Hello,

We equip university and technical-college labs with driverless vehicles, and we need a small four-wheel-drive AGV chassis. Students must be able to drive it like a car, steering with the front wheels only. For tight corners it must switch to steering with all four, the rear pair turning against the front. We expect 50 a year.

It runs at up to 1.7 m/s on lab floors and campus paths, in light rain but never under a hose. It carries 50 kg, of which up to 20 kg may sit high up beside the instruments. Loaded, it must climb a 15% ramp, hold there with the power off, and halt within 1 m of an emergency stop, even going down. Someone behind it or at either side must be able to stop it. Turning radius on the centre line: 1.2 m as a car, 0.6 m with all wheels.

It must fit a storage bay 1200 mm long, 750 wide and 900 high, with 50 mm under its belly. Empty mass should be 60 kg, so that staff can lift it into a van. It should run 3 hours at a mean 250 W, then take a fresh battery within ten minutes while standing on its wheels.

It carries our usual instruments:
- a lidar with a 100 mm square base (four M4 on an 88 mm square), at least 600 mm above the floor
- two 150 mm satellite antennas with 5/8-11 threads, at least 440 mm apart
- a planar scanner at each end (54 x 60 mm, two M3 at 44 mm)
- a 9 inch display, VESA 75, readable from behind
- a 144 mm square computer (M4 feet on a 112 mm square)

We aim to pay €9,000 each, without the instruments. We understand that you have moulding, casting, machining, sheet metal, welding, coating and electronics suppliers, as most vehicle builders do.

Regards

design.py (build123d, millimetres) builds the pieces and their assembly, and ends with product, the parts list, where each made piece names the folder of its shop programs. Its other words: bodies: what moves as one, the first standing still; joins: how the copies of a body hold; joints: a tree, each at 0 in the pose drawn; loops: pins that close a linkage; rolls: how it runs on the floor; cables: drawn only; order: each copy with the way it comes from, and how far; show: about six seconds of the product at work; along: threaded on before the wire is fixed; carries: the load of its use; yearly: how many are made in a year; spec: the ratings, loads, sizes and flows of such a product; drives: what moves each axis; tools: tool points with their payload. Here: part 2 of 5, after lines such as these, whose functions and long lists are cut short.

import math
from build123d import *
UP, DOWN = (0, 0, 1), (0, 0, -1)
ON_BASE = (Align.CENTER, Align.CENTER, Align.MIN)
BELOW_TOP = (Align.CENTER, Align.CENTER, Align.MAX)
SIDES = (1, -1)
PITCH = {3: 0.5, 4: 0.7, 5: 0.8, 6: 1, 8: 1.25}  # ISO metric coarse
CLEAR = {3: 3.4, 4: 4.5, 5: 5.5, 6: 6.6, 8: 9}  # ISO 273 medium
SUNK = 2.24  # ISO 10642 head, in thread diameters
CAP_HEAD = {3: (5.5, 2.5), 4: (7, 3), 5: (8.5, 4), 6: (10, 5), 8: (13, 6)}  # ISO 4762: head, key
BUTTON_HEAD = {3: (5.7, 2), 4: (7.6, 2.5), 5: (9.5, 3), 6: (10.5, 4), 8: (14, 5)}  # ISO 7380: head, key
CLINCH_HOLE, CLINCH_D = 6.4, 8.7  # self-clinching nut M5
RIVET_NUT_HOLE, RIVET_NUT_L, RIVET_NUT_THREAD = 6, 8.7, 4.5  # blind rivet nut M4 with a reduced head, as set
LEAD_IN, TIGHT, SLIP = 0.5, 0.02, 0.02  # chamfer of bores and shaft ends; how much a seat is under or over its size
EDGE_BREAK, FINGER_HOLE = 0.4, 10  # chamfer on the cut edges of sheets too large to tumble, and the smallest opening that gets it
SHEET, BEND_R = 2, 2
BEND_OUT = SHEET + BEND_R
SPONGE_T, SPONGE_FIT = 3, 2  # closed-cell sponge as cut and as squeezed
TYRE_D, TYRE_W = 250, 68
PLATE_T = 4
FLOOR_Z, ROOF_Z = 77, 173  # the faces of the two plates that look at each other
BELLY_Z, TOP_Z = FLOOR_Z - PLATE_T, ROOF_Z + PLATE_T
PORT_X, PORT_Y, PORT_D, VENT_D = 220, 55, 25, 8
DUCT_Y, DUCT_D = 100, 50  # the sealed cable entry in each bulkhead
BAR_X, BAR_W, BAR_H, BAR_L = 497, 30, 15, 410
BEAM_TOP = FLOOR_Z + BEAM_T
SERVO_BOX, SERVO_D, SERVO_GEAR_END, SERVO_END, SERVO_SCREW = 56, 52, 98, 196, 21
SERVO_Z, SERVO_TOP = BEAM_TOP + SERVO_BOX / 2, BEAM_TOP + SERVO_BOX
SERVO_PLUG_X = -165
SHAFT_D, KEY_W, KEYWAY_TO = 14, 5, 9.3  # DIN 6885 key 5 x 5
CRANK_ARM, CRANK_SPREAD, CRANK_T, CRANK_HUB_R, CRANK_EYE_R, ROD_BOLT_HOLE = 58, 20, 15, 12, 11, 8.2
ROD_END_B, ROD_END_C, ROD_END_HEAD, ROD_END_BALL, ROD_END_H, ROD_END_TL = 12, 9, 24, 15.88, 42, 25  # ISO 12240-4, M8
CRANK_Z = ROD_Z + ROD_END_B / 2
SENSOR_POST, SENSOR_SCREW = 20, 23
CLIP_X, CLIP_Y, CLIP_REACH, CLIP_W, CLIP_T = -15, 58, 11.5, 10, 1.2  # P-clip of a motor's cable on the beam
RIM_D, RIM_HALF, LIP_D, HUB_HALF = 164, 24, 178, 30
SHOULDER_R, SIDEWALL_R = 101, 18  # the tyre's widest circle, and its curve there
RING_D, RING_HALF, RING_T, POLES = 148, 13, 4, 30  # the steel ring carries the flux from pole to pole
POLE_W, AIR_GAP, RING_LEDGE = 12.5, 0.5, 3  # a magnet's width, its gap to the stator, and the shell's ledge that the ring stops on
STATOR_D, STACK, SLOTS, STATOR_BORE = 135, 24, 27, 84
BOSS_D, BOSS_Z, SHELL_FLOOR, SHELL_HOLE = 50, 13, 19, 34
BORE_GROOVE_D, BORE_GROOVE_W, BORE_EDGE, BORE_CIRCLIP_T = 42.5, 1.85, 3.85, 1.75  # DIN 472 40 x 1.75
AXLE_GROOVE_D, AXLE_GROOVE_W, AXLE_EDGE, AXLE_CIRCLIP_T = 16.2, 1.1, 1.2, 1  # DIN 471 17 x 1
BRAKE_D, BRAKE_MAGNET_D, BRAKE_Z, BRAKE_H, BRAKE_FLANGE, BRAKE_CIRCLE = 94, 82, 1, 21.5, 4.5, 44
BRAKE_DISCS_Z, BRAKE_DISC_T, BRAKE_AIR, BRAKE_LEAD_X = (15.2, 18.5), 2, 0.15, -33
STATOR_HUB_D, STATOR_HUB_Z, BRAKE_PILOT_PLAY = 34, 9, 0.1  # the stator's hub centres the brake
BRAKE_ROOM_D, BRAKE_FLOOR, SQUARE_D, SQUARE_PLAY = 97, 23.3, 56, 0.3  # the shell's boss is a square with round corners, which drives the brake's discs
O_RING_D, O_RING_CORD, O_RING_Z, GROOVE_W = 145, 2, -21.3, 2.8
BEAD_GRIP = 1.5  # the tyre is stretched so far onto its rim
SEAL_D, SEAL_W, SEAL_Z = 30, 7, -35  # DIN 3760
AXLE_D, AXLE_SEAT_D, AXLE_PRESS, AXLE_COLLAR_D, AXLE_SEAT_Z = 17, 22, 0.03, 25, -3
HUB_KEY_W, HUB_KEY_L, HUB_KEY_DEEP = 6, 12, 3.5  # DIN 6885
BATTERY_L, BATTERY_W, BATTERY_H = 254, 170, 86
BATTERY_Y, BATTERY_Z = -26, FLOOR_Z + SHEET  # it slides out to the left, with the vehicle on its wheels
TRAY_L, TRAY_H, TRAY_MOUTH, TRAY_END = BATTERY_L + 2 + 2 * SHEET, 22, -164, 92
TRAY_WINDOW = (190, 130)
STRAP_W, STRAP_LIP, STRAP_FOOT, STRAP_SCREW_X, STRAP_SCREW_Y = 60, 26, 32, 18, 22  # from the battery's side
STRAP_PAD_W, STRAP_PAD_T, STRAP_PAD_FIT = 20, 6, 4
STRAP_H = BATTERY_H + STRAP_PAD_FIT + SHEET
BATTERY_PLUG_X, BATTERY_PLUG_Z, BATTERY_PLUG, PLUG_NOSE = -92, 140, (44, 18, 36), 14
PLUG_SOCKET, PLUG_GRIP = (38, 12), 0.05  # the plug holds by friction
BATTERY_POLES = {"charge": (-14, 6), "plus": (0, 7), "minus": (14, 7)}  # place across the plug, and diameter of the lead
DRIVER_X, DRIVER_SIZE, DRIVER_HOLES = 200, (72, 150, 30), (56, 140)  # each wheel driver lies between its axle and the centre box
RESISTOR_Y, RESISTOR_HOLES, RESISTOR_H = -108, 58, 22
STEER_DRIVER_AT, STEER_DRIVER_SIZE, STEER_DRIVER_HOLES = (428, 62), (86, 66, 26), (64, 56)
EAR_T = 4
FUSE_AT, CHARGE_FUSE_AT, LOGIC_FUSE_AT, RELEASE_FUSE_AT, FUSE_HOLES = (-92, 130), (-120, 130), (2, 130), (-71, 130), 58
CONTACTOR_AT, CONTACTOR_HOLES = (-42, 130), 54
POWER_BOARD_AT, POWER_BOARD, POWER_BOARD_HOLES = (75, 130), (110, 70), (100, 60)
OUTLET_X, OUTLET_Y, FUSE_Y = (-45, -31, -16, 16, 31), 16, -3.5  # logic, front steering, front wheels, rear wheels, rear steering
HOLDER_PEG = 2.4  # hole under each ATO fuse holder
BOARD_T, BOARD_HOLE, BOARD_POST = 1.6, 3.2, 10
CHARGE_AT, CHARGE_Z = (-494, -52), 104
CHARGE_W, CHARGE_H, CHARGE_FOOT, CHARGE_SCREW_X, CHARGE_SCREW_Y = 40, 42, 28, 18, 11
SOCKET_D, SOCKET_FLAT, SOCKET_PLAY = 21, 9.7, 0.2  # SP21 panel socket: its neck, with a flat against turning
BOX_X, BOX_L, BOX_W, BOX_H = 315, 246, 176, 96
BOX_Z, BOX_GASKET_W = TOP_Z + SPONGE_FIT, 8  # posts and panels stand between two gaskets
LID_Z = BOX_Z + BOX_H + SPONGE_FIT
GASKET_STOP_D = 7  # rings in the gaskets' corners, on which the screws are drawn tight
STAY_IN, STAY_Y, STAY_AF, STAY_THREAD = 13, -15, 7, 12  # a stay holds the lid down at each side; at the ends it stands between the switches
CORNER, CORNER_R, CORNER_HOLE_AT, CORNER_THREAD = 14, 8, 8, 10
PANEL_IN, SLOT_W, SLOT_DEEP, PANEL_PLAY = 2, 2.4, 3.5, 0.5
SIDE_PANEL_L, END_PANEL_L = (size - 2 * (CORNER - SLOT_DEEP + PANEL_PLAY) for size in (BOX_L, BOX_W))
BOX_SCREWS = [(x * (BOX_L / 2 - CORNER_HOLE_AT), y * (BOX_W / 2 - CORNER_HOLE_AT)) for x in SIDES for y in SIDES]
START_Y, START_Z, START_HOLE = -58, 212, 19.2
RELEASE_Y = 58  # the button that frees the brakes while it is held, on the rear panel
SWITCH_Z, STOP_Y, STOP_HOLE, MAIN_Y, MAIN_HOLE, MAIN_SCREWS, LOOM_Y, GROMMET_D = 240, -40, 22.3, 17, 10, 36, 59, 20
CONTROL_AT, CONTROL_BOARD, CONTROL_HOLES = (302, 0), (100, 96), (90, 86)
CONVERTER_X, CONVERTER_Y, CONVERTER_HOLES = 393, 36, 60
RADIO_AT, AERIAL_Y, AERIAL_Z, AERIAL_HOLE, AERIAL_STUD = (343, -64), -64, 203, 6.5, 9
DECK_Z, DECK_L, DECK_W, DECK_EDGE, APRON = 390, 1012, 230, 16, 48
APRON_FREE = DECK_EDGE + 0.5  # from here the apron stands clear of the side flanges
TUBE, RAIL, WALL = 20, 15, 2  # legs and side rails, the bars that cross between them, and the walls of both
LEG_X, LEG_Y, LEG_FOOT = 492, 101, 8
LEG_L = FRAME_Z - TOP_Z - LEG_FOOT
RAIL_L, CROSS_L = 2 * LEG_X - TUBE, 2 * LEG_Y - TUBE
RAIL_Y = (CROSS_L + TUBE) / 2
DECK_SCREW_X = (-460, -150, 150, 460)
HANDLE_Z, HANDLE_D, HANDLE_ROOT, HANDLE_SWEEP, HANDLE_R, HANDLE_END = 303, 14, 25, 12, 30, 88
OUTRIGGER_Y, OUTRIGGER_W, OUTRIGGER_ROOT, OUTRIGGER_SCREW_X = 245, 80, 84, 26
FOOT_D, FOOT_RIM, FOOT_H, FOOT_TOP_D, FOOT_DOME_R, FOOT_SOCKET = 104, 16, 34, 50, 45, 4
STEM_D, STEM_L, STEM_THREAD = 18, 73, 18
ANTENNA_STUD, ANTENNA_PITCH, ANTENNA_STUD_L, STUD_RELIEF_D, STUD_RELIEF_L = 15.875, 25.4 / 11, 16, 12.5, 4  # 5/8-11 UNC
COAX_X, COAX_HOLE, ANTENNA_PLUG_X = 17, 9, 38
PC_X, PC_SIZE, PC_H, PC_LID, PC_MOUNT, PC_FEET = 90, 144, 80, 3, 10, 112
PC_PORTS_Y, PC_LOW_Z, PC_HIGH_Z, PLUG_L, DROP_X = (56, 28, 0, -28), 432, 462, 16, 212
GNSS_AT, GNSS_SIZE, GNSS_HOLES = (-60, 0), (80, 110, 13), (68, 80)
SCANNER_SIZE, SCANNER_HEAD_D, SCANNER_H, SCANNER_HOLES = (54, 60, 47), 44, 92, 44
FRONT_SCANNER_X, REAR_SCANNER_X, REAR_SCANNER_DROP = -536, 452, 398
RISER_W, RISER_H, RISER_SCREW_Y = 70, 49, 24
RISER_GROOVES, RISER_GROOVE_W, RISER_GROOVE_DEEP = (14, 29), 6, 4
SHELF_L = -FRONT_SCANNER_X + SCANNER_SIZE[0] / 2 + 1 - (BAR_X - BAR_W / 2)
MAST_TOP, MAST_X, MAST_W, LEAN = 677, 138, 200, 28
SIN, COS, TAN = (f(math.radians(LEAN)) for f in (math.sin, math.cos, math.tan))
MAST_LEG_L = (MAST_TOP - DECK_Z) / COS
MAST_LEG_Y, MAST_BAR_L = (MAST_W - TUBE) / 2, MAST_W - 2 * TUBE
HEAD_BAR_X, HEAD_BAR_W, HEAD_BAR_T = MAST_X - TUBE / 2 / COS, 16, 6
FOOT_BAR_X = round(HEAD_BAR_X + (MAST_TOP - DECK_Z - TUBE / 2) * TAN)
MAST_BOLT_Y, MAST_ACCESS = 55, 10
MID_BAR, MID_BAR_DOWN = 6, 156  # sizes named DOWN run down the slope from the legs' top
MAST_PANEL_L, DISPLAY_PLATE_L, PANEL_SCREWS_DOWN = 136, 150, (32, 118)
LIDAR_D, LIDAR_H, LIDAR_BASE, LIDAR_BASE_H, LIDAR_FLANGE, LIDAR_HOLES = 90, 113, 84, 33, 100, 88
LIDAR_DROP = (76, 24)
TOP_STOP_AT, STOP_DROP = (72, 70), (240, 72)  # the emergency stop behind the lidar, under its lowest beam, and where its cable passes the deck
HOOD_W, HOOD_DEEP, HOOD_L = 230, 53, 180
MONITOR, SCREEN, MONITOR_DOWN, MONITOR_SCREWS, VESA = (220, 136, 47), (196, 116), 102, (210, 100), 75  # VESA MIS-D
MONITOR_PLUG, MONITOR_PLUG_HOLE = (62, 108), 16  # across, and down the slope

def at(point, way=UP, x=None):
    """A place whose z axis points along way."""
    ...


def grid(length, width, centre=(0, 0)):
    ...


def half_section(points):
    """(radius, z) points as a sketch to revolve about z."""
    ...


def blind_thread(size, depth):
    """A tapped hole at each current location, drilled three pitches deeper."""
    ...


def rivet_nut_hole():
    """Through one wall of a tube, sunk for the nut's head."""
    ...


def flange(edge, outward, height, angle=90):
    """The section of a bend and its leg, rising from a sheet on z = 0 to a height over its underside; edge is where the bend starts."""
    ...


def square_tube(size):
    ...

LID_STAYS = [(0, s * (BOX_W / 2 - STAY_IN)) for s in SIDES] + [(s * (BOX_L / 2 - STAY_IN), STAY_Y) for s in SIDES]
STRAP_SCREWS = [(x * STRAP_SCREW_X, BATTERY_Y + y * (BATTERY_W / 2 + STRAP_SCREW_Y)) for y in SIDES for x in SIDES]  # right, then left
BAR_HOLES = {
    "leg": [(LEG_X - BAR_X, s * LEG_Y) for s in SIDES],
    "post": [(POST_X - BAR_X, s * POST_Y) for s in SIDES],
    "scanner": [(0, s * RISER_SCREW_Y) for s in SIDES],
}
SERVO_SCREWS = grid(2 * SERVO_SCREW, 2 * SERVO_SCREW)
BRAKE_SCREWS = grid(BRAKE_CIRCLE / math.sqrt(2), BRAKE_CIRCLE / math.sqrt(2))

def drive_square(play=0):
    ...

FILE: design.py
# ================================================================ power bay
def make_battery_tray():
    """A channel that guides the battery in from the left."""
    length, width, middle = TRAY_L - 2 * BEND_OUT, TRAY_END - TRAY_MOUTH, (TRAY_END + TRAY_MOUTH) / 2
    with BuildPart() as tray:
        with BuildSketch():
            with Locations((0, middle)):
                Rectangle(length, width)
            with Locations((0, BATTERY_Y)):
                RectangleRounded(*TRAY_WINDOW, 10, mode=Mode.SUBTRACT)
            with Locations(*STRAP_SCREWS):
                Circle(CLEAR[5] / 2, mode=Mode.SUBTRACT)
        extrude(amount=SHEET)
        for s in SIDES:
            extrude(flange((s * length / 2, middle, 0), (s, 0, 0), TRAY_H), width / 2, both=True)
    return tray.part


def make_battery_strap():
    """Holds one side of the battery, which lies at y < 0, and reaches over its top."""
    mid = SHEET / 2
    with BuildPart() as strap:
        with BuildSketch(Plane.YZ):
            with BuildLine():
                FilletPolyline((STRAP_FOOT, mid), (STRAP_PAD_FIT + mid, mid), (STRAP_PAD_FIT + mid, STRAP_H - mid), (-STRAP_LIP, STRAP_H - mid), radius=BEND_R + mid)
            trace(line_width=SHEET)
        extrude(amount=STRAP_W / 2, both=True)
        with Locations(*[(s * STRAP_SCREW_X, STRAP_SCREW_Y) for s in SIDES]):
            Hole(CLEAR[5] / 2, SHEET)
    return strap.part


def make_strap_pad():
    with BuildPart() as pad:
        Box(STRAP_W, STRAP_PAD_W, STRAP_PAD_T, align=BELOW_TOP)
    return pad.part


def socket_neck(play=0):
    with BuildSketch() as neck:
        Circle((SOCKET_D + play) / 2)
        with Locations((0, SOCKET_FLAT + play / 2)):
            Rectangle(SOCKET_D, SOCKET_D, align=(Align.CENTER, Align.MIN), mode=Mode.SUBTRACT)
    return neck.sketch


def make_charge_bracket():
    with BuildPart() as bracket:
        with Locations((BEND_OUT, 0)):
            Box(CHARGE_FOOT - BEND_OUT, CHARGE_W, SHEET, align=(Align.MIN, Align.CENTER, Align.MIN))
        extrude(flange((BEND_OUT, 0, 0), (-1, 0, 0), CHARGE_H), CHARGE_W / 2, both=True)
        with Locations(*[(CHARGE_SCREW_X, s * CHARGE_SCREW_Y) for s in SIDES]):
            Hole(CLEAR[4] / 2)
        with BuildSketch(Plane.YZ):
            with Locations((0, CHARGE_Z - FLOOR_Z)):
                add(socket_neck(SOCKET_PLAY))
        extrude(amount=SHEET, mode=Mode.SUBTRACT)
    return bracket.part


def board(size, holes, pegs=()):
    with BuildPart() as bare:
        with BuildSketch():
            Rectangle(*size)
            with GridLocations(*holes, 2, 2):
                Circle(BOARD_HOLE / 2, mode=Mode.SUBTRACT)
            for peg in pegs:
                with Locations(peg):
                    Circle(HOLDER_PEG / 2, mode=Mode.SUBTRACT)
        extrude(amount=BOARD_T)
    return bare.part


def make_distribution_board():
    return board(POWER_BOARD, POWER_BOARD_HOLES, [(x, FUSE_Y) for x in OUTLET_X[2:4]])


def make_control_board():
    return board(CONTROL_BOARD, CONTROL_HOLES)


# ================================================================ electronics box
def corner_outline():
    """The corner profile with its two panel slots; the first point is rounded."""
    near, far, root = PANEL_IN - (SLOT_W - SHEET) / 2, PANEL_IN + (SLOT_W + SHEET) / 2, CORNER - SLOT_DEEP
    side = [(CORNER, 0), (CORNER, near), (root, near), (root, far), (CORNER, far)]
    return [(0, 0), *side, (CORNER, CORNER), *[(y, x) for x, y in reversed(side)]]


def make_box_corner():
    with BuildPart() as corner:
        with BuildSketch() as section:
            Polygon(*corner_outline(), align=None)
            fillet(section.vertices().sort_by_distance((0, 0, 0))[0], CORNER_R)
        extrude(amount=BOX_H)
        with Locations(*[at((CORNER_HOLE_AT, CORNER_HOLE_AT, z), way) for z, way in ((0, DOWN), (BOX_H, UP))]):
            blind_thread(4, CORNER_THREAD)
    return corner.part


def make_box_side():
    with BuildPart() as panel:
        Box(SIDE_PANEL_L, BOX_H, SHEET, align=(Align.CENTER, Align.MIN, Align.MAX))
    return panel.part


def make_box_front():
    with BuildPart() as panel:
        Box(END_PANEL_L, BOX_H, SHEET, align=(Align.CENTER, Align.MIN, Align.MAX))
        with Locations((-START_Y, START_Z - BOX_Z)):
            Hole(START_HOLE / 2)
    return panel.part


def make_box_rear():
    high = SWITCH_Z - BOX_Z
    with BuildPart() as panel:
        Box(END_PANEL_L, BOX_H, SHEET, align=(Align.CENTER, Align.MIN, Align.MAX))
        for y, diameter in ((STOP_Y, STOP_HOLE), (MAIN_Y, MAIN_HOLE), (LOOM_Y, GROMMET_D)):
            with Locations((y, high)):
                Hole(diameter / 2)
        with Locations(*grid(MAIN_SCREWS, MAIN_SCREWS, (MAIN_Y, high))):
            Hole(CLEAR[4] / 2)
        with Locations((AERIAL_Y, AERIAL_Z - BOX_Z)):
            Hole(AERIAL_HOLE / 2)
        with Locations((RELEASE_Y, START_Z - BOX_Z)):
            Hole(START_HOLE / 2)
    return panel.part


def box_outline(hole):
    with BuildSketch() as outline:
        RectangleRounded(BOX_L, BOX_W, CORNER_R)
        with Locations(*BOX_SCREWS):
            Circle(hole / 2, mode=Mode.SUBTRACT)
    return outline.sketch


def make_box_lid():
    with BuildPart() as lid:
        extrude(box_outline(CLEAR[4]), SHEET)
        with Locations(*LID_STAYS):
            Hole(CLEAR[4] / 2)
    return lid.part


def make_box_gasket():
    with BuildPart() as gasket:
        with BuildSketch():
            add(box_outline(GASKET_STOP_D))
            Rectangle(BOX_L - 2 * BOX_GASKET_W, BOX_W - 2 * CORNER, mode=Mode.SUBTRACT)
            Rectangle(BOX_L - 2 * CORNER, BOX_W - 2 * BOX_GASKET_W, mode=Mode.SUBTRACT)
        extrude(amount=SPONGE_T)
    return gasket.part


# ================================================================ deck
DECK_SCREWS = [(x, s * RAIL_Y) for x in DECK_SCREW_X for s in SIDES]
OUTRIGGER_SCREWS = grid(2 * OUTRIGGER_SCREW_X, 2 * RAIL_Y)
MAST_BOLTS = grid(2 * FOOT_BAR_X, 2 * MAST_BOLT_Y)
PC_MOUNTS = grid(PC_FEET, PC_FEET, (PC_X, 0))
GNSS_SCREWS = grid(*GNSS_HOLES, GNSS_AT)
REAR_SCANNER_SCREWS = [(REAR_SCANNER_X, s * SCANNER_HOLES / 2) for s in SIDES]
DECK_GROMMETS = [(DROP_X, y) for y in PC_PORTS_Y] + [(REAR_SCANNER_DROP, 0), STOP_DROP]
RAIL_NUTS = sorted((*DECK_SCREW_X, -OUTRIGGER_SCREW_X, OUTRIGGER_SCREW_X))
VENT_HOLE = 4  # lets welding gas out of a closed tube


def make_deck_leg():
    with BuildPart() as leg:
        extrude(square_tube(TUBE), LEG_L)
    return leg.part


def make_leg_foot():
    with BuildPart() as foot:
        with BuildSketch():
            RectangleRounded(TUBE, TUBE, WALL)
            Circle(8 / 2, mode=Mode.SUBTRACT)
        extrude(amount=LEG_FOOT)
    return foot.part


def make_deck_rail():
    with BuildPart() as rail:
        extrude(square_tube(TUBE), RAIL_L / 2, both=True)
        with Locations(*[at((0, TUBE / 2, z), (0, 1, 0)) for z in RAIL_NUTS]):
            rivet_nut_hole()
    return rail.part


def make_deck_bar():
    with BuildPart() as bar:
        extrude(square_tube(RAIL), CROSS_L / 2, both=True)
        with Locations(at((0, -RAIL / 2, 0), (0, -1, 0))):
            Hole(VENT_HOLE / 2, WALL)
    return bar.part


def make_mast_bearer():
    with BuildPart() as bar:
        Box(RAIL, RAIL, CROSS_L)
        with Locations(*[at((0, 0, s * MAST_BOLT_Y), (0, 1, 0)) for s in SIDES]):
            Hole(5 / 2)
    return bar.part


HANDLE_WAY = Vector(math.sin(math.radians(HANDLE_SWEEP)), 0, math.cos(math.radians(HANDLE_SWEEP)))
HANDLE_KNEE = Vector(HANDLE_R * (1 - HANDLE_WAY.Z), 0, HANDLE_ROOT + HANDLE_R * HANDLE_WAY.X)
HANDLE_TIP = HANDLE_KNEE + HANDLE_WAY * HANDLE_END


def make_handle():
    with BuildPart() as handle:
        with BuildLine():
            Line((0, 0, 0), (0, 0, HANDLE_ROOT))
            TangentArc((0, 0, HANDLE_ROOT), HANDLE_KNEE, tangent=UP)
            Line(HANDLE_KNEE, HANDLE_TIP)
        with BuildSketch():
            Circle(HANDLE_D / 2)
        sweep()
    return handle.part


DECK_HOLES = [(CLEAR[3], GNSS_SCREWS + REAR_SCANNER_SCREWS), (CLEAR[4], DECK_SCREWS + OUTRIGGER_SCREWS + PC_MOUNTS), (CLEAR[5], MAST_BOLTS), (GROMMET_D, DECK_GROMMETS)]


def make_deck(edge_break=EDGE_BREAK):
    """Drawn on its back, flanges up."""
    length, width = DECK_L - 2 * BEND_OUT, DECK_W - 2 * BEND_OUT
    with BuildPart() as deck:
        Box(length, width, SHEET, align=ON_BASE)
        for s in SIDES:
            extrude(flange((0, s * width / 2, 0), (0, s, 0), DECK_EDGE), length / 2, both=True)
        for s, height in ((-1, APRON), (1, DECK_EDGE)):
            extrude(flange((s * length / 2, 0, 0), (s, 0, 0), height), width / 2, both=True)
        if edge_break:
            rims = [face for face in deck.faces().filter_by(Plane.XY) if face.center().Z > BEND_OUT]
            chamfer([edge for rim in rims for edge in rim.edges().sort_by(SortBy.LENGTH)[-2:]], edge_break)
            for z, corners in ((0, grid(DECK_L, width) + grid(length, DECK_W)), (APRON_FREE, [(SHEET - DECK_L / 2, s * width / 2) for s in SIDES])):
                with BuildSketch(Plane.XY.offset(z)):  # the flanges' ends: outside at each corner, and inside where the apron stands free
                    with Locations(*corners):
                        RegularPolygon(edge_break, 4)
                extrude(amount=APRON, mode=Mode.SUBTRACT)
        for diameter, points in DECK_HOLES:
            with Locations(*[(x, -y) for x, y in points]):
                Hole(diameter / 2)
    return deck.part


def make_outrigger():
    with BuildPart() as plate:
        with BuildSketch() as outline:
            Rectangle(OUTRIGGER_W, OUTRIGGER_Y - OUTRIGGER_ROOT, align=(Align.CENTER, Align.MAX))
            fillet(outline.vertices().group_by(Axis.Y)[0], 4)
            Circle(FOOT_D / 2)
        extrude(amount=PLATE_T)
        Hole(CLEAR[8] / 2)
        with Locations((0, -COAX_X)):
            Hole(COAX_HOLE / 2)
        with Locations(*[(s * OUTRIGGER_SCREW_X, RAIL_Y - OUTRIGGER_Y) for s in SIDES]):
            Hole(CLEAR[4] / 2)
    return plate.part


FOOT_SOCKET_R = STEM_D / 2 + 0.1
FOOT_BORE = [(FOOT_SOCKET_R, FOOT_H), (FOOT_SOCKET_R, FOOT_H - FOOT_SOCKET), (CLEAR[8] / 2, FOOT_H - FOOT_SOCKET)]
FOOT_EDGE = [(FOOT_D / 2 - 5, FOOT_RIM), (FOOT_D / 2 - 2, FOOT_RIM), (FOOT_D / 2, FOOT_RIM - 2)]
STUD_TOP = STEM_L + ANTENNA_STUD_L
STEM_STUD = [(ANTENNA_STUD / 2 - 1.5, STUD_TOP), (ANTENNA_STUD / 2, STUD_TOP - 1.5), (ANTENNA_STUD / 2, STEM_L + STUD_RELIEF_L)]
STEM_EDGE = [(STEM_D / 2 - LEAD_IN, 0), (STEM_D / 2, LEAD_IN)]


def make_antenna_foot():
    with BuildPart() as foot:
        with BuildSketch(Plane.XZ):
            with BuildLine():
                Polyline((FOOT_TOP_D / 2, FOOT_H), *FOOT_BORE, (CLEAR[8] / 2, 0), (FOOT_D / 2, 0), *FOOT_EDGE[::-1])
                RadiusArc(FOOT_EDGE[0], (FOOT_TOP_D / 2, FOOT_H), -FOOT_DOME_R)
            make_face()
        revolve(axis=Axis.Z)
        with Locations((0, -COAX_X)):
            Hole(COAX_HOLE / 2)
    return foot.part


def make_antenna_stem():
    with BuildPart() as stem:
        revolve(half_section([(0, 0), *STEM_EDGE, (STEM_D / 2, STEM_L), (STUD_RELIEF_D / 2, STEM_L), (STUD_RELIEF_D / 2, STEM_L + STUD_RELIEF_L), *STEM_STUD[::-1], (0, STUD_TOP)]), Axis.Z)
        with Locations(at((0, 0, 0), DOWN)):
            blind_thread(8, STEM_THREAD)
    return stem.part


def make_scanner_riser():
    with BuildPart() as riser:
        Box(BAR_W, RISER_W, RISER_H, align=ON_BASE)
        with Locations(*[(0, s * RISER_W / 2, z) for s in SIDES for z in RISER_GROOVES]):
            Box(BAR_W, 2 * RISER_GROOVE_DEEP, RISER_GROOVE_W, align=ON_BASE, mode=Mode.SUBTRACT)
        with Locations(*BAR_HOLES["scanner"]):
            Hole(CLEAR[5] / 2)
    return riser.part


def make_scanner_shelf():
    with BuildPart() as shelf:
        with BuildSketch():
            with Locations((BAR_W / 2 - SHELF_L / 2, 0)):
                RectangleRounded(SHELF_L, RISER_W, 4)
        extrude(amount=PLATE_T)
        with Locations(*BAR_HOLES["scanner"]):
            Hole(CLEAR[5] / 2)
        with Locations(*[(FRONT_SCANNER_X + BAR_X, s * SCANNER_HOLES / 2) for s in SIDES]):
            Hole(CLEAR[3] / 2)
    return shelf.part


# ================================================================ A-frame: on a slope, x is across, y up it and z out of it
PANEL_SCREWS = [(s * MAST_LEG_Y, -down) for s in SIDES for down in PANEL_SCREWS_DOWN]
PLATFORM_SCREWS = grid(2 * HEAD_BAR_X, 2 * MAST_BOLT_Y)
LIDAR_SCREWS = grid(LIDAR_HOLES, LIDAR_HOLES)
VESA_SCREWS = grid(VESA, VESA, (0, -MONITOR_DOWN))
MAST_LEG_START = TUBE / 2 * TAN  # the axis meets the top cut this far up the slope
HOOD_FACE = HOOD_DEEP + SHEET  # the display housing's face over the legs
HOOD_TOP = (PLATE_T - 1) / COS - HOOD_FACE * TAN  # where its level top meets that face, along the slope
HOOD_TOP_BEND, HOOD_LOW_BEND = 90 - LEAN, 90 + LEAN
HOOD_Y1 = HOOD_TOP - BEND_OUT * math.tan(math.radians(HOOD_TOP_BEND / 2))
HOOD_Y0 = HOOD_TOP - HOOD_L + BEND_OUT * math.tan(math.radians(HOOD_LOW_BEND / 2))
HOOD_GAP = SHEET + 0.5
HOOD_SCREWS = grid(*MONITOR_SCREWS, (0, -MONITOR_DOWN))


def make_mast_leg():
    """Along z from its top, with the slope's outside toward +y."""
    with BuildPart() as leg:
        with BuildSketch(Plane.XY.offset(-TUBE)):
            add(square_tube(TUBE))
        extrude(amount=MAST_LEG_L + 2 * TUBE)
        split(bisect_by=Plane(origin=(0, 0, 0), z_dir=(0, -SIN, COS)), keep=Keep.TOP)
        split(bisect_by=Plane(origin=(0, 0, MAST_LEG_L), z_dir=(0, -SIN, COS)), keep=Keep.BOTTOM)
        with Locations(*[at((0, TUBE / 2, down + MAST_LEG_START), (0, 1, 0)) for down in PANEL_SCREWS_DOWN]):
            rivet_nut_hole()
    return leg.part


def make_mast_foot_bar():
    with BuildPart() as bar:
        extrude(square_tube(TUBE), MAST_BAR_L / 2, both=True)
        with Locations(*[at((0, TUBE / 2, s * MAST_BOLT_Y), (0, 1, 0)) for s in SIDES]):
            Hole(CLEAR[5] / 2)
            Hole(MAST_ACCESS / 2, WALL)
    return bar.part


def make_mast_head_bar():
    with BuildPart() as bar:
        Box(HEAD_BAR_W, MAST_BAR_L, HEAD_BAR_T, align=BELOW_TOP)
        with GridLocations(0, 2 * MAST_BOLT_Y, 1, 2):
            Hole(5 / 2)
    return bar.part


def make_mast_middle_bar():
    with BuildPart() as bar:
        Box(MAST_BAR_L, MID_BAR, MID_BAR, align=BELOW_TOP)
    return bar.part


def slope_panel(length):
    with BuildSketch() as panel:
        RectangleRounded(MAST_W, length, 2, align=(Align.CENTER, Align.MAX))
        with Locations(*PANEL_SCREWS):
            Circle(CLEAR[4] / 2, mode=Mode.SUBTRACT)
    return panel.sketch


def make_mast_panel():
    with BuildPart() as panel:
        extrude(slope_panel(MAST_PANEL_L), SHEET)
    return panel.part


def make_display_plate():
    with BuildPart() as plate:
        extrude(slope_panel(DISPLAY_PLATE_L), SHEET)
        with Locations(*VESA_SCREWS):
            Hole(CLEAR[4] / 2)
        with Locations((MONITOR_PLUG[0], -MONITOR_PLUG[1])):
            Hole(MONITOR_PLUG_HOLE / 2)
    return plate.part


def hood_cheek():
    """A side of the display housing as (y, depth) corners, just inside its top and bottom."""
    top = lambda deep: HOOD_TOP + deep * TAN - HOOD_GAP / COS
    low = lambda deep: HOOD_TOP - HOOD_L + deep * TAN + HOOD_GAP / COS
    start = HOOD_Y0 + SHEET
    knee = (start - low(0)) / TAN
    return [(start, BEND_OUT), (HOOD_Y1, BEND_OUT), (top(BEND_OUT + 1), BEND_OUT + 1), (top(HOOD_DEEP), HOOD_DEEP), (low(HOOD_DEEP), HOOD_DEEP), (start, knee)]


def make_display_housing():
    """Drawn on its face, flanges up."""
    width = HOOD_W - 2 * BEND_OUT
    with BuildPart() as hood:
        with Locations((0, (HOOD_Y0 + HOOD_Y1) / 2)):
            Box(width, HOOD_Y1 - HOOD_Y0, SHEET, align=ON_BASE)
        extrude(flange((0, HOOD_Y1, 0), (0, 1, 0), HOOD_DEEP, HOOD_TOP_BEND), width / 2, both=True)
        extrude(flange((0, HOOD_Y0, 0), (0, -1, 0), HOOD_DEEP, HOOD_LOW_BEND), width / 2, both=True)
        start = hood_cheek()[0][0]
        for s in SIDES:
            extrude(flange((s * width / 2, (start + HOOD_Y1) / 2, 0), (s, 0, 0), BEND_OUT + 0.5), (HOOD_Y1 - start) / 2, both=True)
            with BuildSketch(Plane.YZ.offset(s * (HOOD_W - SHEET) / 2)):
                Polygon(*hood_cheek(), align=None)
            extrude(amount=SHEET / 2, both=True)
        with BuildSketch():
            with Locations((0, -MONITOR_DOWN)):
                RectangleRounded(*SCREEN, 3)
            with Locations(*HOOD_SCREWS):
                Circle(CLEAR[3] / 2)
        extrude(amount=SHEET, mode=Mode.SUBTRACT)
    return hood.part


def make_lidar_platform():
    with BuildPart() as plate:
        with BuildSketch():
            RectangleRounded(2 * MAST_X, MAST_W, 2)
        extrude(amount=PLATE_T)
        for diameter, points in ((CLEAR[5], PLATFORM_SCREWS), (4, LIDAR_SCREWS), (GROMMET_D, [LIDAR_DROP]), (STOP_HOLE, [TOP_STOP_AT])):
            with Locations(*points):
                Hole(diameter / 2)
    return plate.part


# ================================================================ bought: fasteners and standard parts
def key_socket(top, across, deep):
    with BuildSketch(Plane.XY.offset(top)) as socket:
        RegularPolygon(across / 2, 6, major_radius=False)
    extrude(socket.sketch, -deep, mode=Mode.SUBTRACT)


def shank(size, length):
    return [(0, -length), (size / 2 - PITCH[size] / 2, -length), (size / 2, PITCH[size] / 2 - length)]


def make_cap_screw(size, length):
    head, key = CAP_HEAD[size]
    with BuildPart() as screw:
        revolve(half_section([*shank(size, length), (size / 2, 0), (head / 2, 0), (head / 2, 0.9 * size), (head / 2 - 0.1 * size, size), (0, size)]), Axis.Z)
        key_socket(size, key, 0.55 * size)
    return screw.part


def make_button_screw(size, length):
    (head, key), high = BUTTON_HEAD[size], 0.55 * size
    with BuildPart() as screw:
        with BuildSketch(Plane.XZ):
            with BuildLine():
                Polyline((0.62 * key, high), (0, high), *shank(size, length), (size / 2, 0), (head / 2, 0), (head / 2, 0.15 * high))
                RadiusArc((head / 2, 0.15 * high), (0.62 * key, high), -0.6 * head)
            make_face()
        revolve(axis=Axis.Z)
        key_socket(high, key, 0.6 * high)
    return screw.part


def make_sunk_screw(size, length):
    with BuildPart() as screw:
        revolve(half_section([*shank(size, length), (size / 2, (1 - SUNK) * size / 2), (SUNK * size / 2, 0), (0, 0)]), Axis.Z)
        key_socket(0, 0.625 * size, 0.44 * size)
    return screw.part


def make_thumb_screw():
    """DIN 464 M5 x 8; the knurl is left plain."""
    with BuildPart() as screw:
        revolve(half_section([*shank(5, 8), (2.5, 0), (5, 0), (5, 7.5), (9.5, 7.5), (10, 8), (10, 11), (9.5, 11.5), (0, 11.5)]), Axis.Z)
    return screw.part


SCREWS = {  # standard, thread, length; those in tapped holes go in with medium threadlocker
    "Belly screw": ("ISO7380", 5, 10), "Tray screw": ("ISO7380", 5, 8), "Top screw": ("ISO7380", 5, 10), "Post bolt": ("ISO4762", 8, 100), "Leg bolt": ("ISO4762", 8, 120),
    "Pin screw": ("ISO7380", 6, 16), "Axle bolt": ("ISO4762", 8, 16), "Lower block screw": ("ISO7380", 8, 20), "Upper block screw": ("ISO7380", 8, 20),
    "Steering stop": ("ISO4762", 8, 10), "Clamp screw": ("ISO4762", 6, 25), "Servo screw": ("ISO10642", 5, 20), "Pinch screw": ("ISO4762", 6, 25),
    "Sensor screw": ("ISO7380", 4, 8), "Arm bolt": ("ISO4762", 8, 45), "Crank bolt": ("ISO4762", 8, 40), "Cover screw": ("ISO10642", 4, 16),
    "Cap screw": ("ISO10642", 3, 6), "Door screw": ("ISO7380", 5, 10), "Unit screw": ("ISO7380", 4, 8), "Board screw": ("ISO7380", 3, 6),
    "Hatch screw": ("ISO7380", 5, 16), "Stay screw": ("ISO10642", 4, 12), "Converter screw": ("ISO7380", 4, 8), "Corner screw": ("ISO7380", 4, 12), "Lid screw": ("ISO7380", 4, 10),
    "Switch screw": ("ISO7380", 4, 16), "Deck screw": ("ISO7380", 4, 12), "Outrigger screw": ("ISO7380", 4, 16), "Stem bolt": ("ISO4762", 8, 50),
    "Receiver screw": ("ISO7380", 3, 8), "Riser screw": ("ISO4762", 5, 70), "Scanner screw": ("ISO7380", 3, 8), "Mast bolt": ("ISO4762", 5, 16),
    "Panel screw": ("ISO7380", 4, 12), "Monitor screw": ("ISO7380", 4, 10), "Housing screw": ("ISO7380", 3, 8), "Platform screw": ("ISO7380", 5, 10),
    "Lidar screw": ("ISO7380", 4, 8), "Bracket screw": ("ISO7380", 4, 6), "Guard screw": ("ISO7380", 3, 6), "Brake screw": ("ISO4762", 4, 8), "Clip screw": ("ISO7380", 4, 10),
}

def make_screw(name):
    standard, size, length = SCREWS[name]
    return {"ISO4762": make_cap_screw, "ISO7380": make_button_screw, "ISO10642": make_sunk_screw}[standard](size, length)


def make_nut(size, across, high, total=0):
    with BuildPart() as nut:
        with BuildSketch():
            RegularPolygon(across / 2, 6, major_radius=False)
        extrude(amount=high)
        if total:
            Cylinder(0.46 * across, total, align=ON_BASE)
        Hole(size / 2)
    return nut.part


def make_sleeve(bore, outside, length, edge=0):
    with BuildPart() as sleeve:
        Cylinder(outside / 2, length, align=ON_BASE)
        Hole(bore / 2)
        if edge:
            chamfer(sleeve.edges().filter_by(GeomType.CIRCLE).sort_by(SortBy.RADIUS)[:2], edge)
    return sleeve.part


def make_clinch_nut():
    with BuildPart() as nut:
        revolve(half_section([(2.5, -0.9), (CLINCH_HOLE / 2, -0.9), (CLINCH_HOLE / 2, 0), (CLINCH_D / 2, 0), (CLINCH_D / 2, 2), (2.5, 2)]), Axis.Z)
    return nut.part


def make_rivet_nut():
    r, neck, step = RIVET_NUT_HOLE / 2, 2.35, RIVET_NUT_THREAD - RIVET_NUT_L
    collar = [(r, -WALL), (1.35 * r, -WALL), (1.35 * r, -WALL - 1), (r, -WALL - 1)]
    with BuildPart() as nut:
        revolve(half_section([(neck, 0), (r + LEAD_IN, 0), (r, -LEAD_IN), *collar, (r, -RIVET_NUT_L), (2, -RIVET_NUT_L), (2, step), (neck, step)]), Axis.Z)
    return nut.part


def make_pin(diameter, length):
    with BuildPart() as pin:
        Cylinder(diameter / 2, length, align=ON_BASE)
        chamfer(pin.edges().filter_by(GeomType.CIRCLE), min(diameter, length) / 10)
    return pin.part


def make_standoff(size, across, length, stud):
    undercut = 1.5 * PITCH[size]
    with BuildPart() as post:
        Cylinder(0.59 * across, length, align=ON_BASE)
        chamfer(post.edges().filter_by(GeomType.CIRCLE), 0.08 * across)
        with BuildSketch():
            RegularPolygon(across / 2, 6, major_radius=False, rotation=30)
        extrude(amount=length, mode=Mode.INTERSECT)
        with Locations((0, 0, length)):
            Cylinder(size / 2, 2 * size, align=BELOW_TOP, mode=Mode.SUBTRACT)
        Cylinder(size / 2 - 0.65 * PITCH[size], undercut, align=BELOW_TOP)
        with Locations((0, 0, -undercut)):
            Cylinder(size / 2, stud - undercut, align=BELOW_TOP)
        chamfer(post.edges().group_by(Axis.Z)[0], 0.6 * PITCH[size])
    return post.part


def make_lid_stay():
    with BuildPart() as stay:
        with BuildSketch():
            RegularPolygon(STAY_AF / 2, 6, major_radius=False)
        extrude(amount=LID_Z - TOP_Z)
        with Locations((0, 0, 0), (0, 0, LID_Z - TOP_Z)):
            Hole(4 / 2, STAY_THREAD)
    return stay.part


def make_inner_ring(bore, outside, width, ring):
    return make_sleeve(bore, ring, width, 0.3)


def make_outer_ring(bore, outside, width, ring):
    with BuildPart() as race:
        Cylinder(outside / 2, width, align=ON_BASE)
        chamfer(race.edges().filter_by(GeomType.CIRCLE), 0.3)
        Hole(ring / 2 + 0.05)
    return race.part


WAVE_PRESS = 0.5  # in strip thicknesses


def make_wave_washer(bore, outside, strip, high):
    """Three waves, drawn a little into the faces that they press on."""
    turns, wave = [math.radians(angle) for angle in range(0, 360, 10)], (high - strip) / 2 + WAVE_PRESS * strip
    rims = [Edge.make_spline([(r * math.cos(a), r * math.sin(a), wave * (1 + math.cos(3 * a)) - WAVE_PRESS * strip) for a in turns], periodic=True) for r in (bore / 2, outside / 2)]
    with BuildPart() as washer:
        extrude(Face.make_surface_from_curves(*rims), strip, dir=UP)
    return washer.part


def make_axle_circlip():
    inner, back, lug, lug_w, gap, eye = AXLE_GROOVE_D / 2, 2.3, 3.8, 3.4, 3.3, 1.7
    across = (gap + lug_w) / 2
    with BuildPart() as ring:
        with BuildSketch() as flat:
            with Locations((0, 0.2 * back)):  # the ring thins toward its lugs
                Circle(inner + 0.8 * back)
            with Locations(*[(s * across, -0.6 * inner) for s in SIDES]):
                Rectangle(lug_w, inner + lug, align=(Align.CENTER, Align.MAX))
            Circle(inner + lug, mode=Mode.INTERSECT)
            Circle(inner, mode=Mode.SUBTRACT)
            Rectangle(gap, inner + 2 * lug, align=(Align.CENTER, Align.MAX), mode=Mode.SUBTRACT)
            fillet(flat.vertices(), 0.15 * back)
            with Locations(*[(s * across, -math.sqrt((inner + lug - eye) ** 2 - across ** 2)) for s in SIDES]):
                Circle(eye / 2, mode=Mode.SUBTRACT)
        extrude(amount=AXLE_CIRCLIP_T)
    return ring.part


def make_bore_circlip():
    outer, back, lug, gap, eye = BORE_GROOVE_D / 2, 3.9, 5.8, 7, 2.5
    reach, across = outer - lug + eye, gap / 2 + eye
    turn = math.asin(across / reach)
    with BuildPart() as ring:
        with BuildSketch() as flat:
            Circle(outer + back)
            with Locations((0, -0.2 * back)):  # the ring thins toward its lugs
                Circle(outer - 0.8 * back, mode=Mode.SUBTRACT)
            with Locations(Rot(0, 0, math.degrees(turn)) * Pos(-gap / 4, -outer)):
                Rectangle(2 * eye + gap / 2, 2 * lug)
            mirror(about=Plane.YZ)
            Circle(outer, mode=Mode.INTERSECT)
            Rectangle(gap, 2 * outer, align=(Align.CENTER, Align.MAX), mode=Mode.SUBTRACT)
            fillet(flat.vertices(), 0.2 * back)
            with Locations(*[(s * across, -reach * math.cos(turn)) for s in SIDES]):
                Circle(eye / 2, mode=Mode.SUBTRACT)
        extrude(amount=BORE_CIRCLIP_T)
    return ring.part


def make_o_ring(bore):
    with BuildPart() as ring:
        Torus((bore + O_RING_CORD) / 2, O_RING_CORD / 2)
    return ring.part


def make_shaft_seal():
    r, h, w = AXLE_D / 2, (SEAL_D - AXLE_D) / 2, SEAL_W
    case = [(0.93, 0), (1, 0.1), (1, 0.9), (0.93, 1), (0.76, 1), (0.72, 0.95), (0.72, 0.28)]
    lip = [(0.3, 0.28), (0.25, 0.42), (0.36, 0.6), (0.36, 0.88), (0.3, 0.95), (0.23, 0.95), (0, 0.72), (0.205, 0.28), (0.22, 0)]
    with BuildPart() as seal:
        revolve(half_section([*[(r + a * h, b * w) for a, b in case], *[(r + a * w, b * w) for a, b in lip]]), Axis.Z)
    return seal.part


MOTOR_CABLE, BUSH_SQUEEZE, BUSH_TAIL = 7, 0.3, 20
LEAD_BUSH = (5.6, 7.4, 9)  # bore, outside, length


def make_cable_bush(hole, bore, length, tail=0):
    """With a tail, it tapers along the cable and keeps it from kinking."""
    grip = hole / 2 + BUSH_SQUEEZE
    end = [(bore / 2, -tail), (bore / 2 + 0.8, -tail)] if tail else [(bore / 2, -2)]
    with BuildPart() as bush:
        revolve(half_section([*end, (6, -2), (6, 0), (grip, 0), (grip, length - 1), (hole / 2 - 0.4, length), (bore / 2, length)]), Axis.Z)
    return bush.part


CLIP_AXIS = MOTOR_CABLE / 2 + CLIP_T  # the cable's height over the beam


def make_cable_clip():
    with BuildPart() as clip:
        with BuildSketch(Plane.XZ):
            Rectangle(CLIP_REACH + CLIP_W / 2, 2 * CLIP_T, align=(Align.MIN, Align.MIN))
            with Locations((0, CLIP_AXIS)):
                Circle(CLIP_AXIS - 0.01)
                Circle(MOTOR_CABLE / 2, mode=Mode.SUBTRACT)
        extrude(amount=CLIP_W / 2, both=True)
        with Locations((CLIP_REACH, 0)):
            Hole(CLEAR[4] / 2)
    return clip.part


def make_hub_key():
    with BuildPart() as key:
        with BuildSketch():
            SlotOverall(HUB_KEY_L, HUB_KEY_W)
        extrude(amount=HUB_KEY_W)
    return key.part


def make_rod_end():
    neck = -(ROD_END_BALL + ROD_END_HEAD) / 4
    with BuildPart() as body:
        Cylinder(ROD_END_HEAD / 2, ROD_END_C, rotation=(90, 0, 0))
        fillet(body.edges().filter_by(GeomType.CIRCLE), 1.3)
        revolve(half_section([(0, neck), (4.4, neck), (4.4, -ROD_END_HEAD / 2 - 1), (4, ROD_END_TL - ROD_END_H), (4, 1 - ROD_END_H), (3, -ROD_END_H), (0, -ROD_END_H)]), Axis.Z)
        Sphere(ROD_END_BALL / 2 + 0.03, mode=Mode.SUBTRACT)
    return body.part


def make_rod_end_ball():
    with BuildPart() as ball:
        Sphere(ROD_END_BALL / 2)
        Box(ROD_END_BALL, ROD_END_B, ROD_END_BALL, mode=Mode.INTERSECT)
        Cylinder(8 / 2, ROD_END_B, rotation=(90, 0, 0), mode=Mode.SUBTRACT)
    return ball.part


GROMMETS = {  # hole, panel, bore, flange, its thickness, grams
    "Small grommet": (GROMMET_D, SHEET, 12, 23, 2.5, 2.4), "Platform grommet": (GROMMET_D, PLATE_T, 12, 24, 2.2, 2.9),
}


def make_grommet(name):
    hole, panel, bore, outside, lip, _ = GROMMETS[name]
    with BuildPart() as grommet:
        with Locations((0, 0, lip / 2), (0, 0, -panel - lip / 2)):
            Cylinder(outside / 2, lip)
        fillet(grommet.edges(), 0.4 * lip)
        Cylinder(hole / 2, panel, align=BELOW_TOP)
        Hole(bore / 2)
        fillet(grommet.edges().filter_by(GeomType.CIRCLE).filter_by(lambda e: abs(e.radius - bore / 2) < 0.01), 0.2 * lip)
    return grommet.part


DUCT_WAYS = {"upper left": (-9, 12, 6), "upper right": (9, 12, 6), "wheels": (7, -4, 9), "can": (-14, -3, 4), "release": (-15, -13, 2.5)}  # y, z and diameter of each cable
SEALS = {  # split rubber inserts that grip each cable in a hole of its own: hole, panel, grams, cables
    "Bulkhead grommet": (DUCT_D, SHEET, 16, {**DUCT_WAYS, "pilot": (19, 3, 3)}),
    "Rear bulkhead grommet": (DUCT_D, SHEET, 16, {**DUCT_WAYS, "link": (19, 3, 5), "release feed": (-7, -13, 2.5)}),
    "Port grommet": (PORT_D, PLATE_T, 5, {"logic": (-4, 3, 6), "link": (4.5, 3, 5), "can": (0, -5.5, 4), "release": (8, -4, 2.5), "release feed": (0.5, 9.5, 2.5)}),
    "Left port grommet": (PORT_D, PLATE_T, 5, {"can": (0, 0, 4)}),
    "Loom grommet": (GROMMET_D, SHEET, 2, {"loom": (0, -2.5, 9), "stop": (0, 5.5, 4)}),
}
SEAL_LIP = 2


def make_cable_seal(name):
    hole, panel, _, ways = SEALS[name]
    with BuildPart() as seal:
        with Locations((0, 0, SEAL_LIP / 2), (0, 0, -panel - SEAL_LIP / 2)):
            Cylinder(hole / 2 + SEAL_LIP, SEAL_LIP)
        fillet(seal.edges(), 0.4 * SEAL_LIP)
        Cylinder(hole / 2, panel, align=BELOW_TOP)
        for x, y, diameter in ways.values():
            with Locations((x, y)):
                Hole(diameter / 2)
    return seal.part


SADDLE_H = 7  # its base to the cable's axis


def make_cable_saddle():
    with BuildPart() as saddle:
        Box(16, 16, 1.8, align=ON_BASE)
        with BuildSketch(Plane.YZ):
            with Locations((0, SADDLE_H)):
                Circle(6.2)
                Circle(4.8, mode=Mode.SUBTRACT)
        extrude(amount=3, both=True)
    return saddle.part


# ================================================================ bought: drives
def make_tyre():
    crown, side = TYRE_D / 2, TYRE_W / 2 - SIDEWALL_R
    rise, bead = crown - SHOULDER_R, RIM_D / 2 - BEAD_GRIP
    crown_r = (rise ** 2 + side ** 2 - SIDEWALL_R ** 2) / (2 * (rise - SIDEWALL_R))
    blend = Vector(crown - crown_r, 0) + Vector(crown_r - rise, side).normalized() * crown_r
    heel = (LIP_D / 2 + 0.3, side + math.sqrt(SIDEWALL_R ** 2 - (SHOULDER_R - LIP_D / 2 - 0.3) ** 2))
    with BuildPart() as tyre:
        with BuildSketch(Plane.XZ):
            with BuildLine():
                ThreePointArc(blend, (crown, 0), (blend.X, -blend.Y))
                Line((bead, RIM_HALF), (bead, -RIM_HALF))
                wall = [Polyline((bead, RIM_HALF), (heel[0], RIM_HALF), heel), RadiusArc(heel, blend, SIDEWALL_R)]
                mirror(wall, Plane.XZ)
            make_face()
            with Locations((SHOULDER_R + 1, 0)):
                Ellipse(14, 25, mode=Mode.SUBTRACT)  # air chamber
        revolve(axis=Axis.Z)
    return tyre.part


def stator_teeth():
    with BuildSketch() as teeth:
        with PolarLocations(STATOR_BORE / 2 + 2, SLOTS):
            Rectangle((STATOR_D - STATOR_BORE) / 2 - 3.5, 6, align=(Align.MIN, Align.CENTER))
    return teeth.sketch


def make_stator_core():
    hub = STATOR_HUB_D / 2
    with BuildPart() as core:
        with BuildSketch():
            Circle(STATOR_D / 2)
            Circle(STATOR_D / 2 - 2.5, mode=Mode.SUBTRACT)
            with PolarLocations(STATOR_D / 2, SLOTS, 180 / SLOTS):
                Rectangle(8, 2.5, mode=Mode.SUBTRACT)
            Circle(STATOR_BORE / 2 + 5)
            add(stator_teeth())
            Circle(STATOR_BORE / 2, mode=Mode.SUBTRACT)
        extrude(amount=STACK / 2, both=True)
        revolve(half_section([(AXLE_SEAT_D / 2, AXLE_SEAT_Z + LEAD_IN), (AXLE_SEAT_D / 2 + LEAD_IN, AXLE_SEAT_Z), (STATOR_BORE / 2, AXLE_SEAT_Z),
                              (STATOR_BORE / 2, BRAKE_Z), (hub, BRAKE_Z), (hub, STATOR_HUB_Z - 1), (hub - 1, STATOR_HUB_Z), (AXLE_SEAT_D / 2, STATOR_HUB_Z)]), Axis.Z)
        with Locations(*BRAKE_SCREWS):
            Hole(CLEAR[4] / 2)
        with Locations((BRAKE_LEAD_X, 0)):
            Hole(3)
        Box(AXLE_SEAT_D / 2 + 2.8, HUB_KEY_W, 2 * STACK, align=(Align.MAX, Align.CENTER, Align.CENTER), mode=Mode.SUBTRACT)
    return core.part


WINDING_IN, WINDING_HALF = STATOR_BORE / 2 + 6, STACK / 2 + 5


def make_stator_winding():
    with BuildPart() as winding:
        with BuildSketch():
            Circle(STATOR_D / 2 - 3.5)
            Circle(WINDING_IN, mode=Mode.SUBTRACT)
        extrude(amount=WINDING_HALF, both=True)
        fillet(winding.edges().filter_by(GeomType.CIRCLE), 2)
        extrude(stator_teeth(), STACK / 2, both=True, mode=Mode.SUBTRACT)
    return winding.part


def make_hall_board():
    with BuildPart() as sensor:
        with BuildSketch(Plane.XY.offset(-STACK / 2 + 0.6)):
            Circle(STATOR_BORE / 2 - 0.03)
            Circle(20, mode=Mode.SUBTRACT)
            Polygon((0, 0), (-50, 50), (-50, -50), align=None, mode=Mode.SUBTRACT)
            with Locations(*BRAKE_SCREWS):  # the brake's screws go in through these notches
                Circle(CAP_HEAD[4][0] / 2 + 0.5, mode=Mode.SUBTRACT)
        extrude(amount=1.6)
        with Locations((BOSS_D / 2 + 2.5, 0, -STACK / 2 + 0.6)):
            Box(4, 6, 1, align=BELOW_TOP)  # the encoder's reader
    return sensor.part


def make_magnet_ring():
    with BuildPart() as ring:
        with BuildSketch():
            Circle(RING_D / 2 - 0.03)
            Circle(RING_D / 2 - RING_T, mode=Mode.SUBTRACT)
            with PolarLocations(STATOR_D / 2 + AIR_GAP, POLES):
                Rectangle(RING_T, POLE_W, align=(Align.MIN, Align.CENTER))
        extrude(amount=RING_HALF, both=True)
        chamfer(ring.edges().filter_by(GeomType.CIRCLE).sort_by(SortBy.RADIUS)[-2:], LEAD_IN)
    return ring.part


def make_brake():
    """Flange, magnet, sprung armature, middle plate and counter plate, with a disc's slot at each side of the middle plate."""
    magnet, plate, inside, pilot = BRAKE_MAGNET_D / 2, BRAKE_D / 2, SQUARE_D / 2 + 1, (STATOR_HUB_D + BRAKE_PILOT_PLAY) / 2
    step, top, flange_top = STACK / 2 + 0.6, BRAKE_Z + BRAKE_H, BRAKE_Z + BRAKE_FLANGE
    with BuildPart() as brake:
        revolve(half_section([(pilot, BRAKE_Z + LEAD_IN), (pilot + LEAD_IN, BRAKE_Z), (magnet - 1, BRAKE_Z), (magnet, BRAKE_Z + 1), (magnet, step), (plate, step), (plate, top),
                              (inside, top), (inside, flange_top), (pilot, flange_top)]), Axis.Z)
        with Locations(*[(0, 0, z - BRAKE_AIR) for z in BRAKE_DISCS_Z]):
            Cylinder(plate - 3, BRAKE_DISC_T + 2 * BRAKE_AIR, align=ON_BASE, mode=Mode.SUBTRACT)
        with Locations(*BRAKE_SCREWS):
            Hole(4 / 2)
    return brake.part


def make_brake_disc():
    with BuildPart() as disc:
        with BuildSketch():
            Circle(BRAKE_D / 2 - 3.5)
            add(drive_square(SQUARE_PLAY), mode=Mode.SUBTRACT)
        extrude(amount=BRAKE_DISC_T)
        chamfer(disc.faces().sort_by(Axis.Z)[-1].inner_wires()[0].edges(), LEAD_IN)
    return disc.part


SENSOR_POSTS = [(-SENSOR_SCREW, s * SENSOR_SCREW) for s in SIDES]
SHAFT_TOP, SERVO_PLUG_Z = CRANK_Z + CRANK_T - 0.5, SERVO_Z + SERVO_D / 2 + 5


def make_servo_case():
    with BuildPart() as case:
        with BuildSketch(Plane.XY.offset(BEAM_TOP)):
            RectangleRounded(SERVO_BOX, SERVO_BOX, 2)
        extrude(amount=SERVO_BOX)
        with Locations(at((0, 0, SERVO_Z), (-1, 0, 0))):
            Cylinder(SERVO_D / 2, SERVO_GEAR_END, align=ON_BASE)  # planetary stages
            Cylinder(SERVO_D / 2 - 1, SERVO_END, align=ON_BASE)  # motor and its encoder
        chamfer(case.edges().group_by(Axis.X)[0], 1.5)
        with Locations((SERVO_PLUG_X, 0, SERVO_PLUG_Z + 6)):
            Box(20, 18, 16, align=BELOW_TOP)
        with Locations((0, 0, SERVO_TOP)):
            Hole(10.05, 14)
        with Locations(*[(x, y, BEAM_TOP) for x, y in SERVO_SCREWS]):
            Hole(5 / 2, 10)
        with Locations(*[(x, y, SERVO_TOP) for x, y in SENSOR_POSTS]):
            Hole(4 / 2, 10)
    return case.part


def make_servo_output():
    with BuildPart() as shaft:
        revolve(half_section([(0, SERVO_TOP - 13.9), (10, SERVO_TOP - 13.9), (10, CRANK_Z), (SHAFT_D / 2, CRANK_Z), (SHAFT_D / 2, SHAFT_TOP - 0.5),
                              (SHAFT_D / 2 - 0.5, SHAFT_TOP), (3.03, SHAFT_TOP), (3.03, SHAFT_TOP - 1.5), (0, SHAFT_TOP - 1.5)]), Axis.Z)
        with Locations((KEYWAY_TO - 0.3, 0, CRANK_Z)):
            Box(KEY_W, KEY_W - 0.02, CRANK_T - 1, align=(Align.MAX, Align.CENTER, Align.MIN))
    return shaft.part


def make_angle_sensor():
    with BuildPart() as sensor:
        with Locations((-SENSOR_SCREW, 0)):
            Box(12, 2 * SENSOR_SCREW + 12, 2.5, align=ON_BASE)
        with Locations((-SENSOR_SCREW - 6, 0, -1)):
            Box(42, 28, 6, align=(Align.MIN, Align.CENTER, Align.MIN))
        with Locations(*SENSOR_POSTS):
            Hole(CLEAR[4] / 2)
    return sensor.part


PLUG_H, DRIVER_PLUG = 10, 16
DRIVER_PLUGS = {"power": -10, "resistor": 8, "can": 26}  # along a wheel driver's top, toward its axle
RELEASE_PLUG_AT, RELEASE_PLUG = (28, 51), 10  # the brakes' release input, on a wheel driver's top at either side
MOTOR_RUN, LOW_RUN, CAN_LANE, POWER_LANE = BEAM_TOP + CLIP_AXIS, FLOOR_Z + 19, 33, 39  # cables over the axle beam


def eared_box(size, holes, body):
    """A housing on a base plate with four screw holes."""
    with BuildPart(mode=Mode.PRIVATE) as unit:
        with BuildSketch():
            RectangleRounded(*size[:2], 2)
            with GridLocations(*holes, 2, 2):
                Circle(CLEAR[4] / 2, mode=Mode.SUBTRACT)
        extrude(amount=EAR_T)
        with BuildSketch():
            RectangleRounded(*body, 2)
        extrude(amount=size[2])
    return unit.part


def make_wheel_driver():
    with BuildPart() as driver:
        add(eared_box(DRIVER_SIZE, DRIVER_HOLES, (DRIVER_SIZE[0] - 2, DRIVER_HOLES[1] - 12)))
        with Locations(*[(x, 0, DRIVER_SIZE[2]) for x in DRIVER_PLUGS.values()]):
            Box(DRIVER_PLUG, DRIVER_PLUG, DRIVER_PLUG, align=ON_BASE)
        with Locations(*[(DRIVER_SIZE[0] / 2 + 3, s * y, z - FLOOR_Z) for y, z in ((CLIP_Y, MOTOR_RUN), (CAN_LANE, LOW_RUN)) for s in SIDES]):
            Box(10, 12, 12)  # the motors' plugs, and CAN onward at either side
        with Locations(*[(RELEASE_PLUG_AT[0], s * RELEASE_PLUG_AT[1], DRIVER_SIZE[2]) for s in SIDES]):
            Box(RELEASE_PLUG, RELEASE_PLUG, RELEASE_PLUG, align=ON_BASE)
    return driver.part


def make_brake_resistor():
    with BuildPart() as resistor:
        extrude(two_ears(RESISTOR_HOLES, 14), EAR_T)
        Box(36, 46, RESISTOR_H, align=ON_BASE)
        with Locations((0, 0, RESISTOR_H)), GridLocations(12, 0, 2, 1):
            Box(3, 46, 8, mode=Mode.SUBTRACT)
    return resistor.part


def make_steering_driver():
    with BuildPart() as driver:
        add(eared_box(STEER_DRIVER_SIZE, STEER_DRIVER_HOLES, (STEER_DRIVER_SIZE[0] - 2, STEER_DRIVER_HOLES[1] - 12)))
        with Locations((STEER_DRIVER_SIZE[0] / 2 + 3, 0, LOW_RUN - FLOOR_Z)):
            Box(10, 44, 10)
        with Locations(*[(x, 0, STEER_DRIVER_SIZE[2]) for x in (0, 25)]):
            Box(14, 14, PLUG_H, align=ON_BASE)
    return driver.part


# ================================================================ bought: power and controls
FUSE_H, CONTACTOR_H, CONVERTER_H, RADIO_H, DIODE_H = 26, 42, 22, 12, 14


def make_battery():
    with BuildPart() as battery:
        Box(BATTERY_L, BATTERY_W, BATTERY_H, align=ON_BASE)
        fillet(battery.edges(), 4)
        with Locations((BATTERY_PLUG_X, BATTERY_W / 2, BATTERY_PLUG_Z - BATTERY_Z)):  # socket
            Box(PLUG_SOCKET[0], 2 * PLUG_NOSE + 1, PLUG_SOCKET[1], mode=Mode.SUBTRACT)
        with BuildSketch(Plane.YZ):  # grip in the side that faces the fitter, with a lip for the fingers
            with Locations((-BATTERY_W / 2, 16)):
                Polygon((0, 0), (22, 0), (22, 38), (5, 38), (5, 24), (0, 24), align=None)
        extrude(amount=45, both=True, mode=Mode.SUBTRACT)
    return battery.part


def make_battery_plug():
    with BuildPart() as plug:
        Box(*BATTERY_PLUG, align=ON_BASE)
        chamfer(plug.edges().filter_by(Axis.Z), 2)
        Box(PLUG_SOCKET[0], PLUG_SOCKET[1] + PLUG_GRIP, PLUG_NOSE, align=BELOW_TOP)
        for x, lead in BATTERY_POLES.values():
            with Locations((x, 0)):
                Hole(lead / 2)
    return plug.part


def two_ears(span, width):
    with BuildSketch() as base:
        SlotCenterToCenter(span, width, rotation=90)
        with GridLocations(0, span, 1, 2):
            Circle(CLEAR[4] / 2, mode=Mode.SUBTRACT)
    return base.sketch


def make_fuse(width=24):
    with BuildPart() as holder:
        extrude(two_ears(FUSE_HOLES, 14), EAR_T)
        with BuildSketch():
            RectangleRounded(width, 46, 3)
        extrude(amount=FUSE_H)
    return holder.part


def make_contactor():
    with BuildPart() as contactor:
        extrude(two_ears(CONTACTOR_HOLES, 16), EAR_T)
        Cylinder(20, CONTACTOR_H - 6, align=ON_BASE)
        with PolarLocations(11, 4, 45):
            Cylinder(4.5, CONTACTOR_H, align=ON_BASE)  # main and coil terminals
    return contactor.part


def make_converter():
    with BuildPart() as converter:
        extrude(two_ears(CONVERTER_HOLES, 10), EAR_T)
        Box(50, 48, CONVERTER_H, align=ON_BASE)
        with Locations((0, 0, CONVERTER_H)):
            with GridLocations(6, 0, 2, 1), GridLocations(28, 0, 2, 1):
                Box(3, 48, 6, mode=Mode.SUBTRACT)
    return converter.part


def make_radio_receiver():
    with BuildPart() as radio:
        Box(40, 24, RADIO_H, align=ON_BASE)
        fillet(radio.edges().filter_by(Axis.Z), 3)
    return radio.part


def make_radio_aerial():
    with BuildPart() as aerial:
        Cylinder(6, 30, align=ON_BASE)
        fillet(aerial.edges().group_by(Axis.Z)[-1], 3)
        Cylinder(SMA_D / 2, AERIAL_STUD, align=BELOW_TOP)
    return aerial.part


SOCKET_FLANGE, SOCKET_FLANGE_T, SOCKET_NOSE, SOCKET_NOSE_L, SOCKET_THREAD, SOCKET_DEEP, SOCKET_NUT_H = 28, 3, 24, 11, 11, 16, 5
SOCKET_FACE, SOCKET_CAP_THREAD = SOCKET_FLANGE_T + SOCKET_NOSE_L, 8


def make_charge_socket():
    """Two sunken contacts for the current, and two that the charger's plug bridges."""
    with BuildPart() as socket:
        Cylinder(SOCKET_FLANGE / 2, SOCKET_FLANGE_T, align=ON_BASE)
        Cylinder(SOCKET_NOSE / 2 - 1, SOCKET_FACE, align=ON_BASE)
        with Locations((0, 0, SOCKET_FACE)):
            Cylinder(SOCKET_NOSE / 2, SOCKET_CAP_THREAD + 1, align=BELOW_TOP)
            with PolarLocations(4.5, 4, 45):
                Hole(1.5, 10)
        extrude(socket_neck(), SOCKET_THREAD, dir=DOWN)
        Cylinder(8, SOCKET_DEEP, align=BELOW_TOP)
    return socket.part
